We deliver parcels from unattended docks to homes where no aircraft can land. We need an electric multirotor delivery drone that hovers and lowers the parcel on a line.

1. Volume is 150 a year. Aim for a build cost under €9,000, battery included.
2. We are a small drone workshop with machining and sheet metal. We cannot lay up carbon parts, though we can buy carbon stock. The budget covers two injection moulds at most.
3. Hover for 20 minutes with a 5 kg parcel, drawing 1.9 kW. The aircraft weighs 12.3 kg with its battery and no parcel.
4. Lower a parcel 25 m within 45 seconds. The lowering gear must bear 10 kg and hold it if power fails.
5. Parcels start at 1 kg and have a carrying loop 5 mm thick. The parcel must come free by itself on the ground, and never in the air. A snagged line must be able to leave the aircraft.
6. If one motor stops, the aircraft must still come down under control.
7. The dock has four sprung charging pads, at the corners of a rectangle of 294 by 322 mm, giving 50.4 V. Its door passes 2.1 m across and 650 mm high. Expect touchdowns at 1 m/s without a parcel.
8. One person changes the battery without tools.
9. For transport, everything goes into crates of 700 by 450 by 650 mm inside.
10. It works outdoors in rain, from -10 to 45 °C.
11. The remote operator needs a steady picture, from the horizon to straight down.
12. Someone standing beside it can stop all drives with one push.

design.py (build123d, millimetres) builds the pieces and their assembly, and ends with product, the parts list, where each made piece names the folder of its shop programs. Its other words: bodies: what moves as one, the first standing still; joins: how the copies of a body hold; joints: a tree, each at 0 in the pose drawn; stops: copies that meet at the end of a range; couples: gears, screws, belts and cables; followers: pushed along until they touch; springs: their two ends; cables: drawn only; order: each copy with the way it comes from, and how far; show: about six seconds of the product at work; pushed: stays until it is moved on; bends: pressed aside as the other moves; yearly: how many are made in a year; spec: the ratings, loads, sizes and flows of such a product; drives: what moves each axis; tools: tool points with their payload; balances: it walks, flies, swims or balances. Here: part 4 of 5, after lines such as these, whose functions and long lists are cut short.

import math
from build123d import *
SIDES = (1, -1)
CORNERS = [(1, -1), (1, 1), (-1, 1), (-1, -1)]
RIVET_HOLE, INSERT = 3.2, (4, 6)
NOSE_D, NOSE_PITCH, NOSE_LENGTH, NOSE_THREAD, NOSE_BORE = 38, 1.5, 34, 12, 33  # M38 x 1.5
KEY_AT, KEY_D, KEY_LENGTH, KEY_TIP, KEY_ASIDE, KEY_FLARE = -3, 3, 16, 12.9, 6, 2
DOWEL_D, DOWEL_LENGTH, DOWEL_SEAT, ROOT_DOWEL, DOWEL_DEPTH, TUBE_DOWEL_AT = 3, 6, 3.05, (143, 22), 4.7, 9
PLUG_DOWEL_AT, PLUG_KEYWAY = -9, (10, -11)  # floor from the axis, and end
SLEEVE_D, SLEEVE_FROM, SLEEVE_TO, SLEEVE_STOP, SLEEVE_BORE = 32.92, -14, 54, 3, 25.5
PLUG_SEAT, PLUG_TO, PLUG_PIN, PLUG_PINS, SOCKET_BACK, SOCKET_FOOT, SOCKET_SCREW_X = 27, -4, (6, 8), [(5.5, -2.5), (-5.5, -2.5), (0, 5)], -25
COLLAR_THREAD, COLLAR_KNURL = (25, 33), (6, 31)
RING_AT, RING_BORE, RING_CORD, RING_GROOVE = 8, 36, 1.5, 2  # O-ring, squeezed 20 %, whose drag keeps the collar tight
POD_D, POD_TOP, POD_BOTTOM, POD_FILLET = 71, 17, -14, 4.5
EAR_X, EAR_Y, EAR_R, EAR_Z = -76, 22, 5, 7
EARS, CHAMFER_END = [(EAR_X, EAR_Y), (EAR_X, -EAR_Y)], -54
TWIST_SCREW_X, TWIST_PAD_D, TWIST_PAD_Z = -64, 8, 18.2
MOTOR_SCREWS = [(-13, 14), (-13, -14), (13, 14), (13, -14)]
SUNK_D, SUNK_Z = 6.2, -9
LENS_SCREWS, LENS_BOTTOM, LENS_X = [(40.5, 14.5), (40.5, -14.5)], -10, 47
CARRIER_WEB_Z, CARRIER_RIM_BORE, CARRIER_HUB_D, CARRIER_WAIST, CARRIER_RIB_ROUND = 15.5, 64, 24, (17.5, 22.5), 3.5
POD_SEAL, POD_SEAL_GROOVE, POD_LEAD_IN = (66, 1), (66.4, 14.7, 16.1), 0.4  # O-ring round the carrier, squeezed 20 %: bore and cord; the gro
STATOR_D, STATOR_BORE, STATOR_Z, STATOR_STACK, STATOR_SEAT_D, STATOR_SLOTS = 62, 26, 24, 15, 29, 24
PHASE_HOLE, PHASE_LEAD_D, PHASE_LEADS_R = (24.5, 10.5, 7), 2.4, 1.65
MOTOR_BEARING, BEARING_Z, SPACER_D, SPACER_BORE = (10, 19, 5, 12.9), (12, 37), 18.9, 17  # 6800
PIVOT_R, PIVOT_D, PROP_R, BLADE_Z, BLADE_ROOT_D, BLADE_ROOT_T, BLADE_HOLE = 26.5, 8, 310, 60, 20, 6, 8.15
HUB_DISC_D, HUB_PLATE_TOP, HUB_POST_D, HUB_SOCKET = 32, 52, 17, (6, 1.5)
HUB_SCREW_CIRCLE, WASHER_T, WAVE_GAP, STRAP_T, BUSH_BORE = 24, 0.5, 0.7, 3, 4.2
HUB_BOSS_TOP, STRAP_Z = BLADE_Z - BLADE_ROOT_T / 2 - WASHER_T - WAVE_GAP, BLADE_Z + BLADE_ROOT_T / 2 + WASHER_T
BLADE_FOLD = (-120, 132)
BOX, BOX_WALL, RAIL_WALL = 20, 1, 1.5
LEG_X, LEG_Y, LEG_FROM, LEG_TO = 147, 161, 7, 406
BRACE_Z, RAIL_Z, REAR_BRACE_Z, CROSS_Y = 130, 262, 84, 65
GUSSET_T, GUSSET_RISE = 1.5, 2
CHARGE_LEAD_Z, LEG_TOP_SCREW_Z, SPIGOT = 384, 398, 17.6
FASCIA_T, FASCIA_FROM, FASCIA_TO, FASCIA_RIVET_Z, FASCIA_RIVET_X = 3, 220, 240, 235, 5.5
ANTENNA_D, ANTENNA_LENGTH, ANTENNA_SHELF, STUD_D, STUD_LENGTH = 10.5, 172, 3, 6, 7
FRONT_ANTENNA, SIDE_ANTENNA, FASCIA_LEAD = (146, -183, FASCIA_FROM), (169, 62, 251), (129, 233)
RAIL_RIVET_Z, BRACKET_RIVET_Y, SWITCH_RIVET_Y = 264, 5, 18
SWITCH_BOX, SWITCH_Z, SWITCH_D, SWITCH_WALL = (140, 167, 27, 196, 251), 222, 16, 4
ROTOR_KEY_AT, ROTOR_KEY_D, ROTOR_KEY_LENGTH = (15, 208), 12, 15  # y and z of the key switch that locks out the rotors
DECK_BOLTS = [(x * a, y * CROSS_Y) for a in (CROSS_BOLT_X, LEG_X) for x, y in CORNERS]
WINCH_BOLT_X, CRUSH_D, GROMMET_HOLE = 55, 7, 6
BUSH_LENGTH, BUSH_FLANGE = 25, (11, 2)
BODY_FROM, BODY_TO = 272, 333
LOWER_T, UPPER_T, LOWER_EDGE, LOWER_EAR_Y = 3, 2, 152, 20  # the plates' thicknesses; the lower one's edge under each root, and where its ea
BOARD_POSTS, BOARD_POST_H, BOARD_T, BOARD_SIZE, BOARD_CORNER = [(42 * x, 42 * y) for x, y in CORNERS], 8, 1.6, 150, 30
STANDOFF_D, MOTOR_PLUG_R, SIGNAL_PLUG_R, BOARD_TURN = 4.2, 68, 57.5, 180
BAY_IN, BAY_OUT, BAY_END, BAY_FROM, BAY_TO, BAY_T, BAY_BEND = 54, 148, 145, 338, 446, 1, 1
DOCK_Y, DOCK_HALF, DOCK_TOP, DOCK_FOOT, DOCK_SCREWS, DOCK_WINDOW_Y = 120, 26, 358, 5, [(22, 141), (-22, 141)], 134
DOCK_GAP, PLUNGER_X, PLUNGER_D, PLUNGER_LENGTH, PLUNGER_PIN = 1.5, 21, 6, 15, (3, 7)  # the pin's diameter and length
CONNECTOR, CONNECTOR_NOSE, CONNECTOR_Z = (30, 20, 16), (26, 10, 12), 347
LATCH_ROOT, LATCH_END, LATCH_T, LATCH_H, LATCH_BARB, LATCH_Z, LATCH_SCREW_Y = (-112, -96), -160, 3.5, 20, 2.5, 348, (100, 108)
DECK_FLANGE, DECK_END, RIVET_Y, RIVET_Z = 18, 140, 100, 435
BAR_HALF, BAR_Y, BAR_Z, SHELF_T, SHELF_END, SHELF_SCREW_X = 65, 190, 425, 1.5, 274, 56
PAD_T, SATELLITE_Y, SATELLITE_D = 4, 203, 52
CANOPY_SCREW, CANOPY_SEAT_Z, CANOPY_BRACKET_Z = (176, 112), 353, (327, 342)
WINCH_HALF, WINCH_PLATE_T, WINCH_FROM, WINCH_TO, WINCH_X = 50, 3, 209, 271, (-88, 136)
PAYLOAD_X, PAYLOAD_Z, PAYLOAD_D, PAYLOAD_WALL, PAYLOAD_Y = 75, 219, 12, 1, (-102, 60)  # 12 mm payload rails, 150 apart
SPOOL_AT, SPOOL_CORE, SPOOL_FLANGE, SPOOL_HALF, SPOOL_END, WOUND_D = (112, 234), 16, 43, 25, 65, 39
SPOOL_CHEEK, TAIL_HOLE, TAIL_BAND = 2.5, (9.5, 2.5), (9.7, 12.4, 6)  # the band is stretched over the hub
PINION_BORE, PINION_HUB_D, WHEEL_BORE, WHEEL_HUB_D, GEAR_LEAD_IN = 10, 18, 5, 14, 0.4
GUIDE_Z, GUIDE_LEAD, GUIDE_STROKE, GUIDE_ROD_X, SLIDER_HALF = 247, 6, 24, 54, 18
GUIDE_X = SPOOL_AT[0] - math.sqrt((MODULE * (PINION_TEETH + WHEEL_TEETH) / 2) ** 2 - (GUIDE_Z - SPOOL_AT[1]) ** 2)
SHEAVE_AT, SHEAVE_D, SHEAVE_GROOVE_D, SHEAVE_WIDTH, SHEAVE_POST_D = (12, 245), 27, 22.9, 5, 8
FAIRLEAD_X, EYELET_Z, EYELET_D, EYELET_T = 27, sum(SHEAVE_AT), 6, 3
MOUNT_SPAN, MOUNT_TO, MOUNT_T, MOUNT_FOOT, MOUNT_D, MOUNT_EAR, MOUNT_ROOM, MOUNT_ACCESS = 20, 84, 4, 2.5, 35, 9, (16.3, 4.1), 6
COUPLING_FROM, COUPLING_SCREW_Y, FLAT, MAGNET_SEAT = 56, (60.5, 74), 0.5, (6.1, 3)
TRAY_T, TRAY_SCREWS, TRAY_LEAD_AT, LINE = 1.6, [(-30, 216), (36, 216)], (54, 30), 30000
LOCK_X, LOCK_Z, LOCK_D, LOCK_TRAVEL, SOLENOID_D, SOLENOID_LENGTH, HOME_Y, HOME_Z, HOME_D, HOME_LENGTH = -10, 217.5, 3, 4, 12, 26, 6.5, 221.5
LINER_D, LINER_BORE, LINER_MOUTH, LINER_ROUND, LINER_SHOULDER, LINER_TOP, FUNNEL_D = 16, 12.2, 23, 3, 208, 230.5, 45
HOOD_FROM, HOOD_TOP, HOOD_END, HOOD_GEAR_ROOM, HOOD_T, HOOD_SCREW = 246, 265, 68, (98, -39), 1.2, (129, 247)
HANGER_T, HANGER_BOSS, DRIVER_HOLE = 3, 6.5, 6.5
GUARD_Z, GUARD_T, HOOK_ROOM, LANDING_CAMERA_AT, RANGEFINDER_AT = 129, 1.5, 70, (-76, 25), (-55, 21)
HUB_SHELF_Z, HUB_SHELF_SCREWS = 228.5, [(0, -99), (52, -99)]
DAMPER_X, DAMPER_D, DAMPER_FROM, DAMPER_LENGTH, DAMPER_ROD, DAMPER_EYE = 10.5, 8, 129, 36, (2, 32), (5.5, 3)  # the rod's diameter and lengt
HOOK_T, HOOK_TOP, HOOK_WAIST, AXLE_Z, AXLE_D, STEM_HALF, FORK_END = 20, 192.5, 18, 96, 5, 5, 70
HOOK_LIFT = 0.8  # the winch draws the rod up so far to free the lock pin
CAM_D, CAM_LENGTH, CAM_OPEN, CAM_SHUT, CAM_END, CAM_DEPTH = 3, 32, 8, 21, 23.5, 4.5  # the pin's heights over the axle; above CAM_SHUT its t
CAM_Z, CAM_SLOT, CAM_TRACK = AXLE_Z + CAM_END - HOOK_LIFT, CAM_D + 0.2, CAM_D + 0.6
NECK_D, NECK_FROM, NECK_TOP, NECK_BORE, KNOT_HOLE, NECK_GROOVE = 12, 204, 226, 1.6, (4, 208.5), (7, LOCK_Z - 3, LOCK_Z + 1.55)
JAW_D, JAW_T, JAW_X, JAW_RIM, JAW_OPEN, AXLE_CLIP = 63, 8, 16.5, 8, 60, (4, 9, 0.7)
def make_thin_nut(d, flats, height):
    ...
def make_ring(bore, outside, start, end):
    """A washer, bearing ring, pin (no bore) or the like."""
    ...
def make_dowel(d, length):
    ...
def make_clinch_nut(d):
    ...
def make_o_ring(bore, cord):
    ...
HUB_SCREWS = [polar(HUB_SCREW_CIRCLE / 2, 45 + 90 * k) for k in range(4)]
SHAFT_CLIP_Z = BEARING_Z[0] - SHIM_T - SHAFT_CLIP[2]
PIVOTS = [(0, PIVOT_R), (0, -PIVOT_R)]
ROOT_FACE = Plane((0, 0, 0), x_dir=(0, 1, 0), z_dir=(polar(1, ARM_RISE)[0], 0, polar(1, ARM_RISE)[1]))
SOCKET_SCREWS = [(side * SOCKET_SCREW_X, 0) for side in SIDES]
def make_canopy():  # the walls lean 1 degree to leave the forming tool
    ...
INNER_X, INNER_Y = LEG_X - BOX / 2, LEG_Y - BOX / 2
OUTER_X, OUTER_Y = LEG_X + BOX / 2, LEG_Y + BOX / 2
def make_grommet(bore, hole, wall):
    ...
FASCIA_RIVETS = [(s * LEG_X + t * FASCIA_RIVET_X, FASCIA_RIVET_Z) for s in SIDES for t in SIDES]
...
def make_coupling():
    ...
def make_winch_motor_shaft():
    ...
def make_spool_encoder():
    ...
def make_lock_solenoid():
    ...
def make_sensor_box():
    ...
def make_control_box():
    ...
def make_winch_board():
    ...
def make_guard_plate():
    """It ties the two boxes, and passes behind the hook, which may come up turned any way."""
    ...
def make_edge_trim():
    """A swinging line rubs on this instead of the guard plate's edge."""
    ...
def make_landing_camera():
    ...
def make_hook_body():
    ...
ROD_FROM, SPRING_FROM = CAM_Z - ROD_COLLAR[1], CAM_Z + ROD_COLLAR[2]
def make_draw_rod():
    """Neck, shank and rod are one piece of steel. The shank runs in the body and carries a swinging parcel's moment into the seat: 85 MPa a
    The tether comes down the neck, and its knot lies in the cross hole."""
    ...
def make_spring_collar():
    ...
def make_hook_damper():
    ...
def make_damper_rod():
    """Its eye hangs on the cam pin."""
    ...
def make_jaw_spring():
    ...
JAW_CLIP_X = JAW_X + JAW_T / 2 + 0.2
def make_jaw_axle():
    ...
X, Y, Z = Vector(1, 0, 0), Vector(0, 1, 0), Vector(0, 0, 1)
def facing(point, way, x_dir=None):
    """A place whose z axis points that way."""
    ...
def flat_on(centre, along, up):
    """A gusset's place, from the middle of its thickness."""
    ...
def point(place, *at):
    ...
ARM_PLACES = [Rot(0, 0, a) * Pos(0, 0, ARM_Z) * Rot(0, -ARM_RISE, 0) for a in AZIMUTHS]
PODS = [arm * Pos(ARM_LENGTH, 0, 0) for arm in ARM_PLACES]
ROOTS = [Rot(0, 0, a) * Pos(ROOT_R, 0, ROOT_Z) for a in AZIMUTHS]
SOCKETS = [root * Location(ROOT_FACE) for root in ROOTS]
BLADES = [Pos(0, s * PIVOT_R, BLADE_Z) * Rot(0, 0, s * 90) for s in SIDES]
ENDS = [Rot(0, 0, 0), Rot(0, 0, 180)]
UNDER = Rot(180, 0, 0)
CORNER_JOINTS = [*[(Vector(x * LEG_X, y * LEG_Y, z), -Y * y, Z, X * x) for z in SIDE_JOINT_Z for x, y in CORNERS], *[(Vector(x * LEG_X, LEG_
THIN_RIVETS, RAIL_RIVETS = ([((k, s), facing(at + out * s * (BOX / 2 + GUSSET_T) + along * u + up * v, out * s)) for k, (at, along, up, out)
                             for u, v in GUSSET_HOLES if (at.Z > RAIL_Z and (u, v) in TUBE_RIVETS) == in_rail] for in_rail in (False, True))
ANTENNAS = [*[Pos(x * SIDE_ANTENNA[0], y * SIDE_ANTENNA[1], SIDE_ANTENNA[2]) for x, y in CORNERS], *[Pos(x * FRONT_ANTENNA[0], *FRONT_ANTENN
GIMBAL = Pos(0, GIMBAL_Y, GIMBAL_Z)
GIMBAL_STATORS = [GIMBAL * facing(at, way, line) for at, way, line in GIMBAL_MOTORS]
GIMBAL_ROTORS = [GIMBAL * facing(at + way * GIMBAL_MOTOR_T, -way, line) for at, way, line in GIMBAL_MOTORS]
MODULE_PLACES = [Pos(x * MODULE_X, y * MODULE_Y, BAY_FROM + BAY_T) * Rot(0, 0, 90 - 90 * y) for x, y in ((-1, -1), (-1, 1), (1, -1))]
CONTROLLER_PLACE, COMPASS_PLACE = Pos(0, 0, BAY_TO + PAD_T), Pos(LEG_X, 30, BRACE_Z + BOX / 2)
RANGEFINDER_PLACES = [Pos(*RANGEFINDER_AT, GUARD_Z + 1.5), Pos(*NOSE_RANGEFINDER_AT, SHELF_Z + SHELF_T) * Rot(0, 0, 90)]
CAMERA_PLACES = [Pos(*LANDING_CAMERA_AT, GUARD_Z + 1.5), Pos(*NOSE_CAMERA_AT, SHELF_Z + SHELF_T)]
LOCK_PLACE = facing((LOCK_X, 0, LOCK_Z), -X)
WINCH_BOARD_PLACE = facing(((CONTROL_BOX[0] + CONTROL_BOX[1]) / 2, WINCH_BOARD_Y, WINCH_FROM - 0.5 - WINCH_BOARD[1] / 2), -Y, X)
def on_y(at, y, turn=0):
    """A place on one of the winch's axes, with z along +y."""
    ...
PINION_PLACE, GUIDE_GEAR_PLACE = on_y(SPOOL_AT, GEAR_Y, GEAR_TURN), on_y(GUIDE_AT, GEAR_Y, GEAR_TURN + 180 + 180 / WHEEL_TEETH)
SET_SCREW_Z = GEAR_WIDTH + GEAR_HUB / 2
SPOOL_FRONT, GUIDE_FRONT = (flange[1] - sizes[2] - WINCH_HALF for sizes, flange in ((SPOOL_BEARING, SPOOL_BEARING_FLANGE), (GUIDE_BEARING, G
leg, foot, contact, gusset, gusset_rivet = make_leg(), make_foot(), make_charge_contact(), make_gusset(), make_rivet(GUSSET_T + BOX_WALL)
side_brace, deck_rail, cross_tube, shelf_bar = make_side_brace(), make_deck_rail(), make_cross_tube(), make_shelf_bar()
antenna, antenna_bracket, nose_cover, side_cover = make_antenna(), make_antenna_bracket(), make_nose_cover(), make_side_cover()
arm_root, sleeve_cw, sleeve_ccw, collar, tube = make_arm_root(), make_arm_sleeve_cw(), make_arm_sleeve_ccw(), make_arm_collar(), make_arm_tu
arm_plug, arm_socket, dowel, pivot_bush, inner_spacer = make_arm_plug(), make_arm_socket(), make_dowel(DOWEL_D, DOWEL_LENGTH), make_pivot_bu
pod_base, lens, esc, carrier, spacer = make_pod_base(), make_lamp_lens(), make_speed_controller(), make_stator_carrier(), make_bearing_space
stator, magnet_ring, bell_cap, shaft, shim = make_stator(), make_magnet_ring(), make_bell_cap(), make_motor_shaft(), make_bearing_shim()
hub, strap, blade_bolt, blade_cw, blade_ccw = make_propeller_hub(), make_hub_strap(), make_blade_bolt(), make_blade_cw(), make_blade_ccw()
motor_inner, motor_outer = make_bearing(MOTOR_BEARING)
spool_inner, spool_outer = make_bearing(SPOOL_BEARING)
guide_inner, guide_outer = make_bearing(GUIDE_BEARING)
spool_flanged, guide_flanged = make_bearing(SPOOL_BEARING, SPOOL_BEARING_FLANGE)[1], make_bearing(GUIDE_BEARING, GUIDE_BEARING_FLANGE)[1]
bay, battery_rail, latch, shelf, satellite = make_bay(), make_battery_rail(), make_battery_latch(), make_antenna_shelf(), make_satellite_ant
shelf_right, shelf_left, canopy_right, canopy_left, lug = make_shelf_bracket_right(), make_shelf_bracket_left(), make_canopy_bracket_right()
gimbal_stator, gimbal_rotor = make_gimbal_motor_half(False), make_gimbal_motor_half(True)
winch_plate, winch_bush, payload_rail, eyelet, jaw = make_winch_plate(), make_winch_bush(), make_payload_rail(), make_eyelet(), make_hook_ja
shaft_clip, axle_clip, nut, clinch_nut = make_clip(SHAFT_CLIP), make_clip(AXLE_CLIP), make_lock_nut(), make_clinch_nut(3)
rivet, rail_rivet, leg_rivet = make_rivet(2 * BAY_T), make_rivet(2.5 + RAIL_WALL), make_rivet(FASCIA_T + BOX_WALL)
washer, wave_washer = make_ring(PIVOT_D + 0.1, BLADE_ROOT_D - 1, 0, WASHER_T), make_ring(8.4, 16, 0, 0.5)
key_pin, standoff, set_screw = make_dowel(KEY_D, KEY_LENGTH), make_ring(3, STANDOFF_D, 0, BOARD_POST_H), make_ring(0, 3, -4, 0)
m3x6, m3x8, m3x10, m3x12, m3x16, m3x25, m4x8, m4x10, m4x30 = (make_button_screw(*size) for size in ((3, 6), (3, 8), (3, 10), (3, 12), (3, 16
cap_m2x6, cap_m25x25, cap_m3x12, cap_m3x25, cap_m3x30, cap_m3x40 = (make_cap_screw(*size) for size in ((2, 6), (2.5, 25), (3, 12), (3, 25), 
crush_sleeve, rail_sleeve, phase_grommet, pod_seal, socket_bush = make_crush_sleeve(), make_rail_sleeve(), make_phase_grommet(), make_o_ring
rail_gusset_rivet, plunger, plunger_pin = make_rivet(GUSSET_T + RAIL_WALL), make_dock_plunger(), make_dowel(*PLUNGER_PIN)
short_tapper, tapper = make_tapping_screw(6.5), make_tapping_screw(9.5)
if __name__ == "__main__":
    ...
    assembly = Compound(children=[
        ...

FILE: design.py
        *[facing((x, y, z), Y) * winch_bush for y in (WINCH_OUT, -WINCH_OUT - BUSH_LENGTH) for x, z in WINCH_BOLTS],  # Winch bush
        *[facing((x * INNER_X, y * LEG_Y, CHARGE_LEAD_Z), X * x) * make_grommet(3.4, GROMMET_HOLE, BOX_WALL) for x, y in CORNERS],  # Leg grommet
        *[flat_on(at + out * s * (BOX + GUSSET_T) / 2, along, up) * gusset for at, along, up, out in CORNER_JOINTS for s in SIDES],  # Gusset
        *[place * gusset_rivet for _, place in THIN_RIVETS],  # Gusset rivet
        *[place * rail_gusset_rivet for _, place in RAIL_RIVETS],  # Rail gusset rivet
        Location() * make_fascia(),  # Fascia-1
        *[facing((x, -OUTER_Y - FASCIA_T, z), -Y) * leg_rivet for x, z in FASCIA_RIVETS],  # Fascia rivet
        *[ENDS[x < 0] * Pos(0, x * y * SIDE_ANTENNA[1], 0) * antenna_bracket for x, y in CORNERS],  # Antenna bracket
        *[facing((x * (OUTER_X + 2.5), y * SIDE_ANTENNA[1] + s * BRACKET_RIVET_Y, RAIL_RIVET_Z), X * x) * rail_rivet for x, y in CORNERS for s in SIDES],  # Antenna bracket rivet
        *[place * antenna for place in ANTENNAS],  # Antenna
        *[place * Pos(0, 0, ANTENNA_SHELF) * make_thin_nut(STUD_D, 10, 3) for place in ANTENNAS],  # Antenna nut
        Location() * make_switch_box(),  # Switch box-1
        facing((SWITCH_BOX[1], 0, SWITCH_Z), X) * make_arming_button(),  # Arming button-1
        facing((SWITCH_BOX[1] - SWITCH_WALL, 0, SWITCH_Z), -X) * make_thin_nut(SWITCH_D, 19, 3),  # Button nut-1
        facing((SWITCH_BOX[1], *ROTOR_KEY_AT), X) * make_rotor_key(),  # Rotor key-1
        facing((SWITCH_BOX[1] - SWITCH_WALL, *ROTOR_KEY_AT), -X) * make_thin_nut(ROTOR_KEY_D, 14, 3),  # Rotor key nut-1
        *[facing((OUTER_X + 2.5, s * SWITCH_RIVET_Y, RAIL_RIVET_Z), X) * rail_rivet for s in SIDES],  # Switch box rivet
        COMPASS_PLACE * make_module(*COMPASS),  # Compass-1

        Pos(0, 0, BODY_FROM) * make_lower_plate(),  # Lower plate-1
        Pos(0, 0, BODY_TO - UPPER_T) * make_upper_plate(),  # Upper plate-1
        *[Pos(x, y, BODY_FROM + LOWER_T) * m4x30 for x, y in DECK_BOLTS],  # Deck bolt
        *[Pos(x, y, RAIL_Z - BOX / 2) * UNDER * nut for x, y in DECK_BOLTS],  # Deck nut
        *[root * arm_root for root in ROOTS],  # Arm root
        *[socket * facing((KEY_ASIDE * (-1) ** k, KEY_TIP, KEY_AT), Y) * key_pin for k, socket in enumerate(SOCKETS)],  # Key pin
        *[Pos(x, y, BODY_FROM + LOWER_T + DOWEL_DEPTH - DOWEL_LENGTH) * dowel for x, y in ROOT_DOWEL_PLACES],  # Root dowel
        *[socket * arm_socket for socket in SOCKETS],  # Arm socket
        *[socket * Pos(x, y, 0) * socket_bush for socket in SOCKETS for x, y in SOCKET_SCREWS],  # Socket bush
        *[socket * Pos(x, y, SOCKET_FOOT) * UNDER * m3x16 for socket in SOCKETS for x, y in SOCKET_SCREWS],  # Socket screw
        *[Pos(x, y, BODY_FROM) * UNDER * m4x10 for x, y in ROOT_SCREW_PLACES],  # Root screw
        *[Pos(x, y, BODY_TO) * m4x10 for x, y in ROOT_SCREW_PLACES],  # Root screw
        *[Rot(0, 0, a) * nose_cover for a in NOSE_TURNS],  # Nose cover
        *[Rot(0, 0, a) * side_cover for a in SIDE_COVER_TURNS],  # Side cover
        *[Pos(x, y, BODY_FROM) * UNDER * tapper for x, y in COVER_SCREW_PLACES],  # Cover screw
        *[Pos(x, y, BODY_FROM) * standoff for x, y in BOARD_POSTS],  # Board standoff
        Pos(0, 0, BODY_FROM + BOARD_POST_H) * Rot(0, 0, BOARD_TURN) * make_distribution_board(),  # Distribution board-1
        *[Pos(x, y, BODY_FROM + BOARD_POST_H + BOARD_T) * m3x6 for x, y in BOARD_POSTS],  # Board screw

        *[socket * sleeve_cw for socket in SOCKETS[::2]],  # Clockwise arm sleeve
        *[socket * sleeve_ccw for socket in SOCKETS[1::2]],  # Anticlockwise arm sleeve
        *[socket * facing((0, 0.2 - SLEEVE_D / 2, TUBE_DOWEL_AT), Y) * dowel for socket in SOCKETS],  # Tube dowel
        *[socket * facing((0, 0.2 - SLEEVE_D / 2, PLUG_DOWEL_AT), Y) * dowel for socket in SOCKETS],  # Plug dowel
        *[socket * arm_plug for socket in SOCKETS],  # Arm plug
        *[socket * Pos(0, 0, RING_AT) * make_o_ring(RING_BORE, RING_CORD) for socket in SOCKETS],  # Collar ring
        *[socket * collar for socket in SOCKETS],  # Arm collar
        *[arm * tube for arm in ARM_PLACES],  # Arm tube
        *[pod * pod_base for pod in PODS],  # Pod base
        *[pod * Pos(x, y, EAR_Z) * cap_m3x12 for pod in PODS for x, y in EARS],  # Clamp screw
        *[pod * Pos(TWIST_SCREW_X, 0, -TWIST_PAD_Z) * UNDER * m3x6 for pod in PODS],  # Tube screw
        *[pod * lens for pod in PODS],  # Lamp lens
        *[pod * Pos(x, y, LENS_BOTTOM) * UNDER * cap_m25x25 for pod in PODS for x, y in LENS_SCREWS],  # Lens screw
        *[pod * esc for pod in PODS],  # Speed controller
        *[pod * Pos(x, y, POD_BOTTOM) * UNDER * cap_m3x30 for pod in PODS for x, y in MOTOR_SCREWS[:2]],  # Long motor screw
        *[pod * Pos(x, y, SUNK_Z) * UNDER * cap_m3x25 for pod in PODS for x, y in MOTOR_SCREWS[2:]],  # Sunk motor screw
        *[pod * carrier for pod in PODS],  # Stator carrier
        *[pod * Pos(0, 0, sum(POD_SEAL_GROOVE[1:]) / 2) * pod_seal for pod in PODS],  # Pod seal
        *[pod * Pos(*PHASE_HOLE[:2], CARRIER_WEB_Z) * phase_grommet for pod in PODS],  # Phase grommet
        *[pod * stator for pod in PODS],  # Stator
        *[pod * Pos(0, 0, z) * motor_outer for pod in PODS for z in BEARING_Z],  # Motor bearing outer ring
        *[pod * Pos(0, 0, z) * motor_inner for pod in PODS for z in BEARING_Z],  # Motor bearing inner ring
        *[pod * spacer for pod in PODS],  # Bearing spacer
        *[pod * inner_spacer for pod in PODS],  # Inner spacer
        *[pod * magnet_ring for pod in PODS],  # Magnet ring
        *[pod * bell_cap for pod in PODS],  # Bell cap
        *[pod * shaft for pod in PODS],  # Motor shaft
        *[pod * shim for pod in PODS],  # Bearing shim
        *[pod * Pos(0, 0, SHAFT_CLIP_Z) * shaft_clip for pod in PODS],  # Shaft clip
        *[pod * hub for pod in PODS],  # Propeller hub
        *[pod * Pos(x, y, HUB_PLATE_TOP) * m3x8 for pod in PODS for x, y in HUB_SCREWS],  # Hub screw
        *[pod * Pos(x, y, 0) * pivot_bush for pod in PODS for x, y in PIVOTS],  # Pivot bush
        *[pod * Pos(x, y, HUB_BOSS_TOP) * wave_washer for pod in PODS for x, y in PIVOTS],  # Wave washer
        *[pod * Pos(x, y, z) * washer for pod in PODS for z in (HUB_BOSS_TOP + WAVE_GAP, STRAP_Z - WASHER_T) for x, y in PIVOTS],  # Blade washer
        *[pod * place * blade_cw for pod in PODS[::2] for place in BLADES],  # Clockwise blade
        *[pod * place * blade_ccw for pod in PODS[1::2] for place in BLADES],  # Anticlockwise blade
        *[pod * Pos(0, 0, STRAP_Z) * strap for pod in PODS],  # Hub strap
        *[pod * Pos(x, y, STRAP_Z + STRAP_T) * blade_bolt for pod in PODS for x, y in PIVOTS],  # Blade bolt

        *[end * battery_rail for end in ENDS],  # Battery rail
        *[end * bay for end in ENDS],  # Bay
        *[Pos(x, y, BAY_FROM + BAY_T) * m3x10 for x, y in BAY_SCREW_PLACES],  # Bay screw
        *[Pos(x, y, BODY_TO - UPPER_T) * UNDER * clinch_nut for x, y in BAY_SCREW_PLACES],  # Bay nut
        Location() * make_battery(),  # Battery-1
        *[Pos(0, 0, LATCH_Z) * Rot(0, turn, 0) * latch for turn in (0, 180)],  # Battery latch
        *[facing((x * (BAY_IN + BAY_T), -y, LATCH_Z), X * x) * short_tapper for x in SIDES for y in LATCH_SCREW_Y],  # Latch screw
        Location() * make_battery_dock(),  # Battery dock-1
        Location() * make_battery_connector(),  # Battery connector-1
        *[facing((x * PLUNGER_X, DOCK_Y, CONNECTOR_Z), Y) * plunger for x in SIDES],  # Dock plunger
        *[facing((x * PLUNGER_X, DOCK_Y - DOCK_GAP, CONNECTOR_Z), Y) * plunger_pin for x in SIDES],  # Plunger pin
        *[Pos(x, y, BODY_TO + DOCK_FOOT) * m3x10 for x, y in DOCK_SCREWS],  # Dock screw
        *[Pos(x, y, BODY_TO - UPPER_T) * UNDER * clinch_nut for x, y in DOCK_SCREWS],  # Dock nut
        MODULE_PLACES[0] * make_module(*COMPUTER, MODULE_SPAN, 9),  # Companion computer-1
        MODULE_PLACES[1] * make_module(*BALANCER, MODULE_SPAN, 7),  # Cell balancer-1
        MODULE_PLACES[2] * make_module(*RADIO, MODULE_SPAN),  # Radio link-1
        *[place * Pos(0, s * MODULE_SPAN / 2, MODULE_FOOT) * m3x8 for place in MODULE_PLACES for s in SIDES],  # Module screw
        *[place * Pos(0, s * MODULE_SPAN / 2, -BAY_T) * UNDER * clinch_nut for place in MODULE_PLACES for s in SIDES],  # Module nut
        Location() * make_avionics_deck(),  # Avionics deck-1
        *[facing((x * (BAY_IN + BAY_T), y * RIVET_Y, RIVET_Z), X * x) * rivet for x, y in CORNERS],  # Deck rivet
        Pos(0, 0, BAY_TO) * make_damping_pad(),  # Damping pad-1
        CONTROLLER_PLACE * make_module(*CONTROLLER),  # Flight controller-1
        *[end * shelf_right for end in ENDS],  # Right shelf bracket
        *[end * shelf_left for end in ENDS],  # Left shelf bracket
        *[end * Pos(0, -BAR_Y, BAR_Z) * shelf_bar for end in ENDS],  # Shelf bar
        *[end * Pos(0, 0, SHELF_Z) * shelf for end in ENDS],  # Antenna shelf
        *[end * Pos(s * SHELF_SCREW_X, -BAR_Y, SHELF_Z + SHELF_T) * tapper for end in ENDS for s in SIDES],  # Shelf screw
        *[end * Pos(0, -SATELLITE_Y, SHELF_Z + SHELF_T) * satellite for end in ENDS],  # Satellite antenna
        *[place * gimbal_stator for place in GIMBAL_STATORS],  # Gimbal motor stator
        *[place * gimbal_rotor for place in GIMBAL_ROTORS],  # Gimbal motor rotor
        GIMBAL * make_pan_arm(),  # Pan arm-1
        GIMBAL * make_roll_arm(),  # Roll arm-1
        GIMBAL * make_gimbal_camera(),  # Gimbal camera-1
        *[GIMBAL_STATORS[0] * Pos(x, y, -SHELF_T) * UNDER * cap_m2x6 for x, y in GIMBAL_SCREWS],  # Gimbal screw
        *[place * Pos(x, y, -ARM_T) * UNDER * cap_m2x6 for place in (GIMBAL_ROTORS[0], GIMBAL_STATORS[1], GIMBAL_ROTORS[1], GIMBAL_STATORS[2]) for x, y in GIMBAL_SCREWS],  # Gimbal screw

        Location() * make_canopy(),  # Canopy-1
        *[ENDS[x < 0] * Pos(0, x * y * CANOPY_SCREW[1], 0) * lug for x, y in CORNERS],  # Canopy lug
        *[end * canopy_right for end in ENDS],  # Right canopy bracket
        *[end * canopy_left for end in ENDS],  # Left canopy bracket
        *[facing((x * LEG_X, y * (OUTER_Y + 3), z), Y * y) * leg_rivet for x, y in CORNERS for z in CANOPY_BRACKET_Z],  # Canopy bracket rivet
        *[Pos(x * CANOPY_SCREW[0], y * CANOPY_SCREW[1], CANOPY_SEAT_Z - 3) * UNDER * m3x8 for x, y in CORNERS],  # Canopy screw
        *[Pos(x * CANOPY_SCREW[0], y * CANOPY_SCREW[1], CANOPY_SEAT_Z) * UNDER * make_ring(3, INSERT[0], -INSERT[1], 0) for x, y in CORNERS],  # Canopy insert

        *[facing((0, y, 0), -Y, X) * winch_plate for y in (-WINCH_HALF, WINCH_OUT)],  # Winch plate
        *[facing((x, s * (WINCH_OUT + BUSH_LENGTH), z), Y * s) * m4x30 for s in SIDES for x, z in WINCH_BOLTS],  # Winch bolt
        *[facing((x, s * WINCH_HALF, z), -Y * s) * make_clinch_nut(4) for s in SIDES for x, z in WINCH_BOLTS],  # Winch nut
        *[Pos(x, 0, z) * payload_rail for x, z in RAIL_PLACES],  # Payload rail
        Location() * make_rail_bar(),  # Rail bar-1
        Location() * make_mobile_hub(),  # Mobile hub-1
        *[Pos(x, y, PAYLOAD_Z - 8.5) * UNDER * m3x25 for x, y in HUB_SHELF_SCREWS],  # Mobile hub screw
        Location() * make_winch_tray(),  # Winch tray-1
        Location() * make_seat_liner(),  # Seat liner-1
        *[facing((x, s * WINCH_OUT, z), Y * s) * tapper for s in SIDES for x, z in TRAY_SCREWS],  # Tray screw
        Location() * make_spool_cover(),  # Spool cover-1
        *[facing((HOOD_SCREW[0], s * WINCH_OUT, HOOD_SCREW[1]), Y * s) * tapper for s in SIDES],  # Spool cover screw
        on_y(SPOOL_AT, 0) * make_spool(),  # Spool-1
        on_y(SPOOL_AT, 0) * make_ring(SPOOL_CORE, WOUND_D, 0.2 - SPOOL_HALF, SPOOL_HALF - 0.2),  # Wound tether-1
        on_y(SPOOL_AT, SPOOL_HALF + SPOOL_CHEEK + 2) * make_ring(*TAIL_BAND[:2], 0, TAIL_BAND[2]),  # Tail band-1
        on_y(SPOOL_AT, SPOOL_FRONT) * make_ring(0, 6, 0, 3),  # Encoder magnet-1
        on_y(SPOOL_AT, SPOOL_FRONT) * spool_flanged,  # Front spool bearing outer ring-1
        on_y(SPOOL_AT, SPOOL_FRONT) * spool_inner,  # Front spool bearing inner ring-1
        on_y(SPOOL_AT, WINCH_HALF) * spool_outer,  # Spool bearing outer ring-1
        on_y(SPOOL_AT, WINCH_HALF) * spool_inner,  # Spool bearing inner ring-1
        facing((SPOOL_AT[0], -WINCH_OUT, SPOOL_AT[1]), -Y, X) * make_spool_encoder(),  # Spool encoder-1
        *[facing((x, -WINCH_OUT - 7, z), -Y) * m3x12 for x, z in MOUNT_SCREWS],  # Encoder screw
        *[facing((x, s * WINCH_HALF, z), -Y * s) * clinch_nut for s in SIDES for x, z in MOUNT_SCREWS],  # Mount nut
        on_y(SPOOL_AT, COUPLING_FROM) * make_coupling(),  # Coupling-1
        *[on_y(SPOOL_AT, y) * facing((0, d / 2 - FLAT + 5.98, 0), Y) * make_ring(0, 4, -6, 0) for y, d in zip(COUPLING_SCREW_Y, (8, 6))],  # Coupling screw
        on_y(SPOOL_AT, 0) * make_motor_mount(),  # Motor mount-1
        *[facing((x, MOUNT_TO, z), Y) * cap_m3x40 for x, z in MOUNT_SCREWS],  # Mount screw
        on_y(SPOOL_AT, MOUNT_TO) * make_winch_motor(),  # Winch motor-1
        on_y(SPOOL_AT, MOUNT_TO) * make_winch_brake(),  # Winch brake-1
        on_y(SPOOL_AT, MOUNT_TO) * make_winch_motor_shaft(),  # Winch motor shaft-1
        *[on_y(SPOOL_AT, MOUNT_TO - MOUNT_T) * Pos(x, y, 0) * UNDER * m3x8 for x, y in MOTOR_SCREW_PLACES],  # Winch motor screw
        PINION_PLACE * make_pinion(),  # Pinion-1
        GUIDE_GEAR_PLACE * make_guide_gear(),  # Guide gear-1
        *[place * facing((bore / 2 + 3.98, 0, SET_SCREW_Z), X) * set_screw for place, bore in ((PINION_PLACE, PINION_BORE), (GUIDE_GEAR_PLACE, WHEEL_BORE))],  # Gear set screw
        on_y(GUIDE_AT, 0) * make_reversing_screw(),  # Reversing screw-1
        on_y(GUIDE_AT, GUIDE_FRONT) * guide_flanged,  # Front guide bearing outer ring-1
        on_y(GUIDE_AT, GUIDE_FRONT) * guide_inner,  # Front guide bearing inner ring-1
        on_y(GUIDE_AT, WINCH_HALF) * guide_outer,  # Guide bearing outer ring-1
        on_y(GUIDE_AT, WINCH_HALF) * guide_inner,  # Guide bearing inner ring-1
        on_y(GUIDE_ROD_AT, 0) * make_ring(0, 4, -WINCH_OUT, WINCH_OUT),  # Guide rod-1
        Location() * make_line_slider(),  # Line slider-1
        Pos(GUIDE_X, 0, GUIDE_Z) * make_follower_pawl(),  # Follower pawl-1
        Pos(GUIDE_X, 0, GUIDE_Z) * make_pawl_cartridge(),  # Pawl cartridge-1
        facing((GUIDE_X - 2 - EYELET_T, 0, EYELET_Z), X) * eyelet,  # Eyelet-1
        Pos(0, 0, LINER_TOP - EYELET_T) * eyelet,  # Eyelet-2
        facing((FAIRLEAD_X, 0, EYELET_Z), X) * eyelet,  # Eyelet-3
        on_y(SHEAVE_AT, 0) * make_sheave_post(),  # Sheave post-1
        on_y(SHEAVE_AT, 0) * make_sheave(),  # Sheave-1
        on_y(SHEAVE_AT, -SHEAVE_WIDTH / 2) * spool_outer,  # Sheave bearing outer ring-1
        on_y(SHEAVE_AT, -SHEAVE_WIDTH / 2) * spool_inner,  # Sheave bearing inner ring-1
        on_y(SHEAVE_AT, 0) * make_sheave_spacer(),  # Sheave spacer-1
        *[facing((SHEAVE_AT[0], s * WINCH_OUT, SHEAVE_AT[1]), Y * s) * m4x8 for s in SIDES],  # Post screw
        LOCK_PLACE * make_lock_solenoid(),  # Lock solenoid-1
        LOCK_PLACE * make_ring(0, LOCK_D, LOCK_X + NECK_GROOVE[0] / 2 + 0.2, 14),  # Lock pin-1
        on_y((0, HOME_Z), HOME_Y) * make_ring(0, HOME_D, 0, HOME_LENGTH),  # Home sensor-1
        Location() * make_sensor_box(),  # Sensor box-1
        *[place * make_landing_camera() for place in CAMERA_PLACES],  # Landing camera
        *[place * make_module(*RANGEFINDER) for place in RANGEFINDER_PLACES],  # Rangefinder
        Location() * make_control_box(),  # Control box-1
        WINCH_BOARD_PLACE * make_winch_board(),  # Winch board-1
        Pos(0, 0, GUARD_Z - GUARD_T) * make_guard_plate(),  # Guard plate-1
        Pos(0, 0, GUARD_Z - GUARD_T) * make_edge_trim(),  # Edge trim-1
        *[Pos(x, y, WINCH_FROM - HANGER_T) * UNDER * tapper for x, y in BOX_HANGERS],  # Box screw
        *[Pos(x, y, GUARD_Z - GUARD_T) * UNDER * tapper for x, y in BOX_POSTS],  # Box screw

        Location() * make_hook_body(),  # Hook body-1
        Location() * make_spring_collar(),  # Spring collar-1
        Pos(DAMPER_X, 0, DAMPER_FROM) * make_hook_damper(),  # Hook damper-1
        Pos(DAMPER_X, 0, CAM_Z) * make_damper_rod(),  # Damper rod-1

        facing((0, 0, AXLE_Z), X) * make_jaw_axle(),  # Jaw axle-1
        Location() * make_draw_rod(),  # Draw rod-1
        facing((-CAM_LENGTH / 2, 0, CAM_Z), X) * make_dowel(CAM_D, CAM_LENGTH),  # Cam pin-1
        *[end * facing((JAW_X, 0, AXLE_Z), X, Y) * jaw for end in ENDS],  # Hook jaw
        *[end * facing((JAW_CLIP_X, 0, AXLE_Z), X, Y) * axle_clip for end in ENDS],  # Axle clip
        Pos(0, 0, SPRING_FROM) * make_jaw_spring(),  # Jaw spring-1
    ])


def copies(name, first, last=None):
    return [f"{name}-{n}" for n in range(first, (last or first) + 1)]


def of_arm(k, name, each=1):
    """The copies of a piece that belong to arm k."""
    return copies(name, k * each + 1, (k + 1) * each)


def blades_of(k):
    return of_arm(k // 2, "Anticlockwise blade" if k % 2 else "Clockwise blade", 2)


def sleeve_of(k):
    return f"{'Anticlockwise' if k % 2 else 'Clockwise'} arm sleeve-{k // 2 + 1}"


def xyz(v):
    return [round(c, 4) + 0 for c in v]


def way_of(place, way):
    return point(place, *way) - place.position


def put(names, way=None, travel=30):
    names = [names] if isinstance(names, str) else names
    return {"put": names, "from": xyz(way), "travel": travel} if way else {"put": names}


def group(name, *steps):
    return {"group": name, "steps": list(steps)}


def made(folder, material, finish, **more):
    return {"folder": folder, "material": material, "finish": finish, **more}


def unit(name, grams, finish="black plastic", material="ABS", **more):
    return {"bought": name, "finish": finish, "material": material, "grams": grams, **more}


def standard(name):
    return {"bought": name, "finish": "blackened steel"}


def thread(d, pitch, start, end, male=False):
    return {"male": male, "d": d, "pitch": pitch, "from": xyz(start), "to": xyz(end)}


def tapped(places, d, pitch, start, end):
    return [thread(d, pitch, (x, y, start), (x, y, end)) for x, y in places]


ALLOY, STRONG, SHEET, EXTRUDED, STAINLESS = "aluminium 6061-T6", "aluminium 7075-T6", "aluminium 5052-H32", "aluminium 6063-T6", "stainless steel 303"
BLACK, SLATE, GREY, DARK = "#1c1c1e anodised", "#3a3a3c anodised", "#3a3a3c plastic", "#222224 plastic"
MOTOR = "frameless brushless outrunner motor 6215, 24 slots 28 poles, 160 rpm/V, 48 V 1500 W, sensorless"
WINCH_MOTOR = "brushless planetary gear motor 32 mm, 48 V 120 W, 39:1, with driver, Hall encoder and a spring-applied holding brake 12 V 3 W 0.1 N m"
GIMBAL_MOTOR = "brushless gimbal motor 2204, 12 V 5 W, with magnetic encoder and driver"
SOLENOID = "tubular pull solenoid 12 x 26, 12 V 4 W, spring return, with a 6 mm guide nose"
DAMPER = "miniature one-way damper 8 x 36 with rod eye, stroke 17, 1 N s/mm as it extends, free return, silicone oil"
PLUNGER = "smooth-bodied spring plunger 6 x 15 with pin, stroke 4, 12 to 24 N"
LEVEL_WIND = "level-wind reversing lead screw 8 x 6, ends machined to order, with its swivelling pawl in a cartridge"
ARM_CONNECTOR = "blind-mate connector, 2 x 45 A and 5 signal contacts"
F688, F683 = "flanged ball bearing F688 2RS, 8 x 16 x 5", "flanged ball bearing F683 ZZ, 3 x 7 x 3"
B6800, B688, B683 = "ball bearing 6800 2RS, 10 x 19 x 5", "ball bearing 688 2RS, 8 x 16 x 5", "ball bearing 683 ZZ, 3 x 7 x 3"

PIECES = {
    "Canopy": made("canopy", "ASA", "#202022 plastic"),
    "Canopy lug": made("canopy_lug", "PA12", GREY),
    "Right canopy bracket": made("canopy_bracket_right", "PA12", GREY),
    "Left canopy bracket": made("canopy_bracket_left", "PA12", GREY),
    "Leg": made("leg", EXTRUDED, BLACK),
    "Side brace": made("side_brace", EXTRUDED, BLACK),
    "Deck rail": made("deck_rail", EXTRUDED, BLACK),
    "Rear brace": made("rear_brace", EXTRUDED, BLACK),
    "Cross tube": made("cross_tube", EXTRUDED, BLACK),
    "Shelf bar": made("shelf_bar", EXTRUDED, BLACK),
    "Crush sleeve": made("crush_sleeve", ALLOY, "aluminium"),
    "Winch bush": made("winch_bush", ALLOY, "aluminium"),
    "Gusset": made("gusset", STRONG, BLACK),
    "Foot": made("foot", "PA12", DARK),
    "Charge contact": made("charge_contact", "brass C360", "nickel"),
    "Fascia": made("fascia", "PA12", GREY),
    "Antenna bracket": made("antenna_bracket", "PA12", GREY),
    "Switch box": made("switch_box", "PA12", GREY),
    "Lower plate": made("lower_plate", ALLOY, BLACK),
    "Upper plate": made("upper_plate", ALLOY, BLACK),
    "Nose cover": made("nose_cover", "PA12", DARK),
    "Side cover": made("side_cover", "PA12", DARK),
    "Distribution board": made("distribution_board", "FR4", "green plastic"),
    "Arm root": made("arm_root", ALLOY, BLACK, threads=[thread(NOSE_D, NOSE_PITCH, ROOT_FACE.z_dir * NOSE_LENGTH, ROOT_FACE.z_dir * (NOSE_LENGTH - NOSE_THREAD), True)]),
    "Clockwise arm sleeve": made("arm_sleeve_cw", ALLOY, BLACK),
    "Anticlockwise arm sleeve": made("arm_sleeve_ccw", ALLOY, BLACK),
    "Arm collar": made("arm_collar", ALLOY, BLACK, threads=tapped([(0, 0)], NOSE_D, NOSE_PITCH, *COLLAR_THREAD)),
    "Pod base": made("pod_base", ALLOY, BLACK),
    "Lamp lens": made("lamp_lens", "resin", "#303034 plastic"),  # smoked and translucent
    "Stator carrier": made("stator_carrier", ALLOY, BLACK),
    "Bearing spacer": made("bearing_spacer", ALLOY, "aluminium"),
    "Inner spacer": made("inner_spacer", STRONG, "aluminium"),
    "Bell cap": made("bell_cap", ALLOY, BLACK),
    "Motor shaft": made("motor_shaft", STAINLESS, "stainless steel"),
    "Bearing shim": made("bearing_shim", STAINLESS, "stainless steel"),
    "Propeller hub": made("propeller_hub", STRONG, BLACK),
    "Hub strap": made("hub_strap", STRONG, BLACK),
    "Pivot bush": made("pivot_bush", STAINLESS, "stainless steel"),
    "Clockwise blade": made("blade_cw", "PA6-GF30", "#141414 plastic"),
    "Anticlockwise blade": made("blade_ccw", "PA6-GF30", "#141414 plastic"),
    "Battery rail": made("battery_rail", "PA12", GREY),
    "Battery latch": made("battery_latch", "PA12", DARK),
    "Battery dock": made("battery_dock", "PA12", GREY),
    "Bay": made("bay", SHEET, SLATE),
    "Avionics deck": made("avionics_deck", SHEET, BLACK),
    "Damping pad": made("damping_pad", "foam", "grey foam"),
    "Right shelf bracket": made("shelf_bracket_right", "PA12", DARK),
    "Left shelf bracket": made("shelf_bracket_left", "PA12", DARK),
    "Antenna shelf": made("antenna_shelf", STRONG, BLACK),
    "Pan arm": made("pan_arm", "PA12", DARK),
    "Roll arm": made("roll_arm", "PA12", DARK),
    "Winch plate": made("winch_plate", ALLOY, SLATE),
    "Payload rail": made("payload_rail", EXTRUDED, BLACK),
    "Rail bar": made("rail_bar", "PA12", GREY),
    "Winch tray": made("winch_tray", "PA12", GREY),
    "Seat liner": made("seat_liner", STRONG, SLATE),
    "Spool": made("spool", STRONG, "aluminium"),
    "Motor mount": made("motor_mount", ALLOY, BLACK),
    "Pinion": made("pinion", STAINLESS, "stainless steel"),
    "Guide gear": made("guide_gear", STRONG, "aluminium"),
    "Line slider": made("line_slider", "PA12", GREY),
    "Sheave post": made("sheave_post", STRONG, "aluminium"),
    "Sheave spacer": made("sheave_spacer", EXTRUDED, "aluminium"),
    "Sheave": made("sheave", ALLOY, "aluminium"),
    "Sensor box": made("sensor_box", "PA12", GREY),
    "Control box": made("control_box", "PA12", "#141414 plastic"),
    "Winch board": made("winch_board", "FR4", "green plastic"),
    "Guard plate": made("guard_plate", STRONG, SLATE),
    "Hook body": made("hook_body", ALLOY, "#2a2c30 anodised"),
    "Spring collar": made("spring_collar", STAINLESS, "stainless steel"),
    "Draw rod": made("draw_rod", STAINLESS, "stainless steel"),
    "Jaw axle": made("jaw_axle", STAINLESS, "stainless steel"),
    "Hook jaw": made("hook_jaw", ALLOY, SLATE),
    "Jaw spring": made("jaw_spring", "stainless spring steel 301", "stainless steel"),
    "Spool cover": made("spool_cover", "PA12", GREY),
    "Spring seat": made("spring_seat", "PA12", GREY),
    "Rail sleeve": made("rail_sleeve", ALLOY, "aluminium"),

    "Arm tube": unit("roll-wrapped carbon fibre tube 30 x 28, cut and drilled", 64, "#2a2a2c plastic", "carbon fibre"),
    "Stator": unit(MOTOR, 178, "copper", "electrical steel"),
    "Magnet ring": unit(MOTOR, 92, "#1c1c1e paint", "steel"),
    "Speed controller": unit("potted field-oriented speed controller with navigation lamp, 12S 60 A, PWM and CAN", 32, "green plastic", "FR4"),
    "Arm socket": unit(ARM_CONNECTOR + ", flanged socket on float bushes", 7),
    "Socket bush": unit(ARM_CONNECTOR + ", flanged socket on float bushes", 0.7, "stainless steel", "stainless steel 304"),
    "Arm plug": unit(ARM_CONNECTOR + ", round plug with keyway and potted back", 8),
    "Blade bolt": unit("flanged button head screw ISO 7380-2 M4 x 20, 10.9, thread lock", 2.6, "blackened steel", "steel", threads=[thread(4, 0.7, (0, 0, 0), (0, 0, -20), True)]),
    "Blade washer": unit("PTFE thrust washer 8.1 x 19 x 0.5", 0.25, "black plastic", "PTFE"),
    "Battery": unit("slide-in lithium battery pack 12S 44.4 V 16 Ah 710 Wh, with protection board, 150 A fuse, main switch, heater and thermistor", 3100, GREY),
    "Battery connector": unit("floating blind-mate battery connector, 2 x 120 A, 250 A for 30 s, and 15 cell-tap contacts", 32),
    "Dock plunger": unit(PLUNGER, 2, "stainless steel", "stainless steel 304"),
    "Plunger pin": unit(PLUNGER, 0.4, "stainless steel", "stainless steel 304"),
    "Flight controller": unit("flight controller with three inertial units and barometer, two supply inputs, two CAN buses and PWM, 5 V 3 W", 73),
    "Companion computer": unit("companion computer 12 V 10 W", 95, BLACK, "aluminium"),
    "Cell balancer": unit("12S cell balancer module 50.4 V 5 W, with an isolating switch for the charge contacts", 85, BLACK, "aluminium"),
    "Radio link": unit("2.4 GHz radio link 12 V 4 W, with a hand-held stop transmitter", 60, BLACK, "aluminium"),
    "Mobile hub": unit("4G/5G radio modem module 12 V 6 W", 95, SLATE, "aluminium", threads=tapped(HUB_SHELF_SCREWS, 3, 0.5, HUB_SHELF_Z, HUB_SHELF_Z + 9)),
    "Satellite antenna": unit("RTK satellite antenna with receiver 5 V", 35),
    "Compass": unit("compass sensor module 5 V", 6, GREY),
    "Antenna": unit("stud-mount whip antenna 10 x 172", 14, DARK, threads=[thread(STUD_D, 1, (0, 0, 0), (0, 0, STUD_LENGTH), True)]),
    "Arming button": unit("sealed two-pole latching push button switch 16 mm with potted leads, arms and stops the drives", 12, "#505054 paint", "stainless steel 304", threads=[thread(SWITCH_D, 1, (0, 0, 0), (0, 0, -9), True)]),
    "Foot spring": unit("polyurethane rubber spring ISO 10069-1, 16 x 6.5 x 32, 90 Shore A", 6.5, "black rubber", "rubber"),
    "Leg pin": unit("slotted spring pin ISO 8752 3 x 20, stainless", 0.7, "blackened steel", "stainless spring steel 301"),
    "Leg grommet": unit("rubber grommet 3.4 x 6", 0.1, "black rubber", "rubber"),
    "Phase grommet": unit("three-wire sealing grommet 7 mm, for 2.4 mm leads", 0.2, "black rubber", "rubber"),
    "Button nut": unit("panel nut M16 x 1", 2.7, "nickel", "brass", threads=tapped([(0, 0)], SWITCH_D, 1, 0, 3)),
    "Rotor key": unit("sealed two-pole key switch 12 mm with potted leads, key free in both positions, locks out the rotors", 8, "nickel", "brass", threads=[thread(ROTOR_KEY_D, 0.75, (0, 0, 0), (0, 0, -9), True)]),
    "Rotor key nut": unit("panel nut M12 x 0.75", 1.4, "nickel", "brass", threads=tapped([(0, 0)], ROTOR_KEY_D, 0.75, 0, 3)),
    "Gimbal motor stator": unit(GIMBAL_MOTOR, 12, BLACK, "aluminium", threads=tapped(GIMBAL_SCREWS, 2, 0.4, 0, 5)),
    "Gimbal motor rotor": unit(GIMBAL_MOTOR, 10, BLACK, "aluminium", threads=tapped(GIMBAL_SCREWS, 2, 0.4, 0, 5)),
    "Gimbal camera": unit("4K camera module 12 V 3 W", 38),
    "Landing camera": unit("landing camera module 5 V 1 W", 12),
    "Rangefinder": unit("laser rangefinder sensor 5 V 1 W", 10),
    "Winch motor": unit(WINCH_MOTOR, 365, BLACK, "steel", threads=tapped(MOTOR_SCREW_PLACES, 3, 0.5, 0, 7)),
    "Winch motor shaft": unit(WINCH_MOTOR, 5, "steel", "steel"),
    "Winch brake": unit(WINCH_MOTOR, 35, BLACK, "steel"),
    "Coupling": unit("jaw coupling 19 x 22, bores 6 and 8, 3 N m rated and 6 N m peak", 13, "aluminium", "aluminium",
                     threads=[thread(4, 0.7, (0, d / 2, y - COUPLING_FROM), (0, 9.5, y - COUPLING_FROM)) for y, d in zip(COUPLING_SCREW_Y, (8, 6))]),
    "Spool encoder": unit("magnetic encoder module 3.3 V", 6),
    "Encoder magnet": unit("neodymium magnet 6 x 3, N35, diametrically magnetised", 0.65, "nickel", "NdFeB"),
    "Wound tether": unit("braided aramid cord 1.1 mm, 31 m, wound", 29, "#c8b040 fabric", "aramid"),
    "Tail band": unit("silicone rubber band 9.7 x 6", 0.3, "black rubber", "silicone"),
    "Front spool bearing outer ring": unit(F688, 2.8, "steel", "bearing steel 100Cr6"),
    "Front spool bearing inner ring": unit(F688, 1.3, "steel", "bearing steel 100Cr6"),
    "Front guide bearing outer ring": unit(F683, 0.35, "steel", "bearing steel 100Cr6"),
    "Front guide bearing inner ring": unit(F683, 0.15, "steel", "bearing steel 100Cr6"),
    "Motor bearing outer ring": unit(B6800, 3.8, "steel", "bearing steel 100Cr6"),
    "Motor bearing inner ring": unit(B6800, 1.8, "steel", "bearing steel 100Cr6"),
    "Spool bearing outer ring": unit(B688, 2.7, "steel", "bearing steel 100Cr6"),
    "Spool bearing inner ring": unit(B688, 1.3, "steel", "bearing steel 100Cr6"),
    "Sheave bearing outer ring": unit(B688, 2.7, "steel", "bearing steel 100Cr6"),
    "Sheave bearing inner ring": unit(B688, 1.3, "steel", "bearing steel 100Cr6"),
    "Guide bearing outer ring": unit(B683, 0.3, "steel", "bearing steel 100Cr6"),
    "Guide bearing inner ring": unit(B683, 0.15, "steel", "bearing steel 100Cr6"),
    "Reversing screw": unit(LEVEL_WIND, 26, "stainless steel", "stainless steel 304"),
    "Guide rod": unit("hardened and ground stainless shaft 4 x 106", 10.5, "stainless steel", "stainless steel 420"),
    "Follower pawl": unit(LEVEL_WIND, 1, "stainless steel", "stainless steel 304"),
    "Pawl cartridge": unit(LEVEL_WIND, 1.5, "brass", "brass"),
    "Eyelet": unit("ceramic line guide ring 6 x 3", 0.3, "white plastic", "ceramic"),
    "Lock solenoid": unit(SOLENOID, 16, "zinc steel", "steel"),
    "Lock pin": unit(SOLENOID, 1.2, "steel", "steel"),
    "Hook damper": unit(DAMPER, 4, "stainless steel", "stainless steel 304"),
    "Damper rod": unit(DAMPER, 1, "stainless steel", "stainless steel 304"),
    "Home sensor": unit("flush inductive proximity sensor 4 x 25, range 1.5 mm, 12 V, NPN", 3, "stainless steel", "stainless steel 304"),
    "Edge trim": unit("nylon edge trim for 1.5 mm sheet, cut to 103 mm", 1, GREY, "PA6"),
    **{name: {"bought": size} for name, size in {
        "Wave washer": "DIN137 M8", "Collar ring": "ORING 36x1.5", "Pod seal": "ORING 66x1", "Board standoff": "STANDOFF M3x8", "Bay nut": "CLINCH M3", "Module nut": "CLINCH M3",
        "Dock nut": "CLINCH M3", "Mount nut": "CLINCH M3", "Winch nut": "CLINCH M4", "Canopy insert": "INSERT M3x6",
        "Key pin": "ISO2338 3x16", "Root dowel": "ISO2338 3x6", "Tube dowel": "ISO2338 3x6", "Plug dowel": "ISO2338 3x6", "Cam pin": "ISO2338 3x32", "Deck rivet": "RIVET 3x2"}.items()},
    **{name: standard(size) for size, names in {
        # Blind rivets, drawn with solid heads
        "RIVET 3x2.5": ["Gusset rivet"], "RIVET 3x3": ["Rail gusset rivet"], "RIVET 3x4": ["Antenna bracket rivet", "Switch box rivet", "Fascia rivet", "Canopy bracket rivet"],
        "DIN6799 7": ["Shaft clip"], "DIN6799 4": ["Axle clip"], "ISO10511 M4": ["Deck nut"], "ISO4035 M6 nylon patch": ["Antenna nut"],
        "ISO4026 M3x4 thread lock": ["Gear set screw"], "ISO4026 M4x6 thread lock": ["Coupling screw"], "ISO4762 M2x6 thread lock": ["Gimbal screw"], "ISO4762 M2.5x25 nylon patch": ["Lens screw"],
        "ISO4762 M3x12 thread lock": ["Clamp screw"], "ISO4762 M3x25 thread lock": ["Sunk motor screw"], "ISO4762 M3x30 thread lock": ["Long motor screw"], "ISO4762 M3x40 thread lock": ["Mount screw"],
        "ISO7380 M3x6 thread lock": ["Board screw", "Tube screw"], "ISO7380 M3x8 thread lock": ["Hub screw", "Module screw", "Winch motor screw"], "ISO7380 M3x8 nylon patch": ["Canopy screw"],
        "ISO7380 M3x10 thread lock": ["Bay screw", "Dock screw"], "ISO7380 M3x12 nylon patch": ["Encoder screw"], "ISO7380 M3x16 nylon patch": ["Socket screw"], "ISO7380 M3x25 thread lock": ["Mobile hub screw"],
        "ISO7380 M4x8 thread lock": ["Post screw"], "ISO7380 M4x10 thread lock": ["Root screw"], "ISO7380 M4x30 thread lock": ["Winch bolt"], "ISO7380 M4x30": ["Deck bolt"],
        "TAPPING 2.9x6.5": ["Latch screw"], "TAPPING 2.9x9.5": ["Leg screw", "Cover screw", "Shelf screw", "Tray screw", "Spool cover screw", "Box screw"]}.items() for name in names},
}

BODIES = {"frame": []}
JOINTS, JOINS, DRIVES = [], [], []
for k, pod in enumerate(PODS):
    n, up = k + 1, xyz(way_of(pod, Z))
    BODIES[f"rotor {n}"] = [*[f"{name}-{n}" for name in ("Magnet ring", "Bell cap", "Motor shaft", "Inner spacer", "Bearing shim", "Shaft clip", "Propeller hub", "Hub strap")],
                            *of_arm(k, "Motor bearing inner ring", 2), *of_arm(k, "Hub screw", 4), *of_arm(k, "Blade washer", 4),
                            *[copy for name in ("Pivot bush", "Wave washer", "Blade bolt") for copy in of_arm(k, name, 2)]]
    JOINTS.append({"name": f"rotor {n}", "type": "hinge", "on": "frame", "moves": f"rotor {n}", "at": xyz(point(pod, 0, 0, STATOR_Z)), "axis": up})
    DRIVES.append({"joint": f"rotor {n}", "by": [f"Stator-{n}", f"Magnet ring-{n}"], "rated": 1.2, "peak": 2.4, "speed": 36000, "brake": False})
    for letter, blade, pivot, washer_name in zip("ab", blades_of(k), PIVOTS, of_arm(k, "Blade washer", 4)):
        BODIES[f"blade {n}{letter}"] = [blade]
        JOINTS.append({"name": f"blade {n}{letter}", "type": "hinge", "on": f"rotor {n}", "moves": f"blade {n}{letter}", "at": xyz(point(pod, *pivot, BLADE_Z)), "axis": up,
                       "range": list(BLADE_FOLD if k % 2 else (-BLADE_FOLD[1], -BLADE_FOLD[0])), "holds_by": [washer_name, blade]})
    # The speed controller is potted and the lens bedded in silicone. The bearings' seats on their shafts are k5 but drawn at the nominal size
    JOINS += [[f"{a}-{n}", f"{b}-{n}", how] for a, b, how in (
        ("Key pin", "Arm root", "press"), ("Phase grommet", "Stator carrier", "press"), ("Arm tube", "Pod base", "clamp"), ("Speed controller", "Pod base", "glue"), ("Lamp lens", "Pod base", "glue"),
        ("Stator", "Stator carrier", "glue"), ("Magnet ring", "Bell cap", "glue"), ("Motor shaft", "Bell cap", "press"))]
    JOINS += [[f"{name}-{n}", sleeve_of(k), how] for name, how in (("Arm tube", "glue"), ("Tube dowel", "press"), ("Plug dowel", "press"), ("Arm plug", "glue"))]
    JOINS += [[pin, f"Arm root-{n}", "press"] for pin in of_arm(k, "Root dowel", 2)]
    JOINS += [[ring, f"Stator carrier-{n}", "glue"] for ring in of_arm(k, "Motor bearing outer ring", 2)]
    JOINS += [[ring, f"Motor shaft-{n}", "press"] for ring in of_arm(k, "Motor bearing inner ring", 2)]

BODIES.update({
    "spool": ["Spool-1", "Wound tether-1", "Tail band-1", "Encoder magnet-1", "Coupling-1", *copies("Coupling screw", 1, 2), "Winch motor shaft-1", "Pinion-1", "Gear set screw-1",
              "Front spool bearing inner ring-1", "Spool bearing inner ring-1"],
    "guide screw": ["Reversing screw-1", "Guide gear-1", "Gear set screw-2", "Front guide bearing inner ring-1", "Guide bearing inner ring-1"],
    "line guide": ["Line slider-1", "Follower pawl-1", "Pawl cartridge-1", "Eyelet-1"],
    **{f"foot {n}": [f"Foot-{n}", f"Charge contact-{n}"] for n in range(1, 5)},
    "sheave": ["Sheave-1", "Sheave bearing outer ring-1"],
    "lock": ["Lock pin-1"],
    "hook": ["Draw rod-1", "Spring collar-1", "Cam pin-1", "Damper rod-1"],
    "hook body": ["Hook body-1", "Jaw axle-1", *copies("Axle clip", 1, 2), "Jaw spring-1", "Hook damper-1"],
    "right jaw": ["Hook jaw-1"],
    "left jaw": ["Hook jaw-2"],
    "gimbal pan": ["Gimbal motor rotor-1", "Pan arm-1", "Gimbal motor stator-2", *copies("Gimbal screw", 3, 6)],
    "gimbal roll": ["Gimbal motor rotor-2", "Roll arm-1", "Gimbal motor stator-3", *copies("Gimbal screw", 7, 10)],
    "gimbal tilt": ["Gimbal motor rotor-3", "Gimbal camera-1"]})


JAWS, HOOK_TRAVEL = {"right jaw": "Hook jaw-1", "left jaw": "Hook jaw-2"}, (-HOOK_LIFT, CAM_Z - AXLE_Z - CAM_OPEN)
SEATING = math.degrees(HOOK_TRAVEL[1] / (WOUND_D / 2))  # the turn of the spool that shuts the jaws in the seat


def joint(name, kind, on, at, axis, **more):
    return {"name": name, "type": kind, "on": on, "moves": name, "at": xyz(at), "axis": xyz(axis), **more}
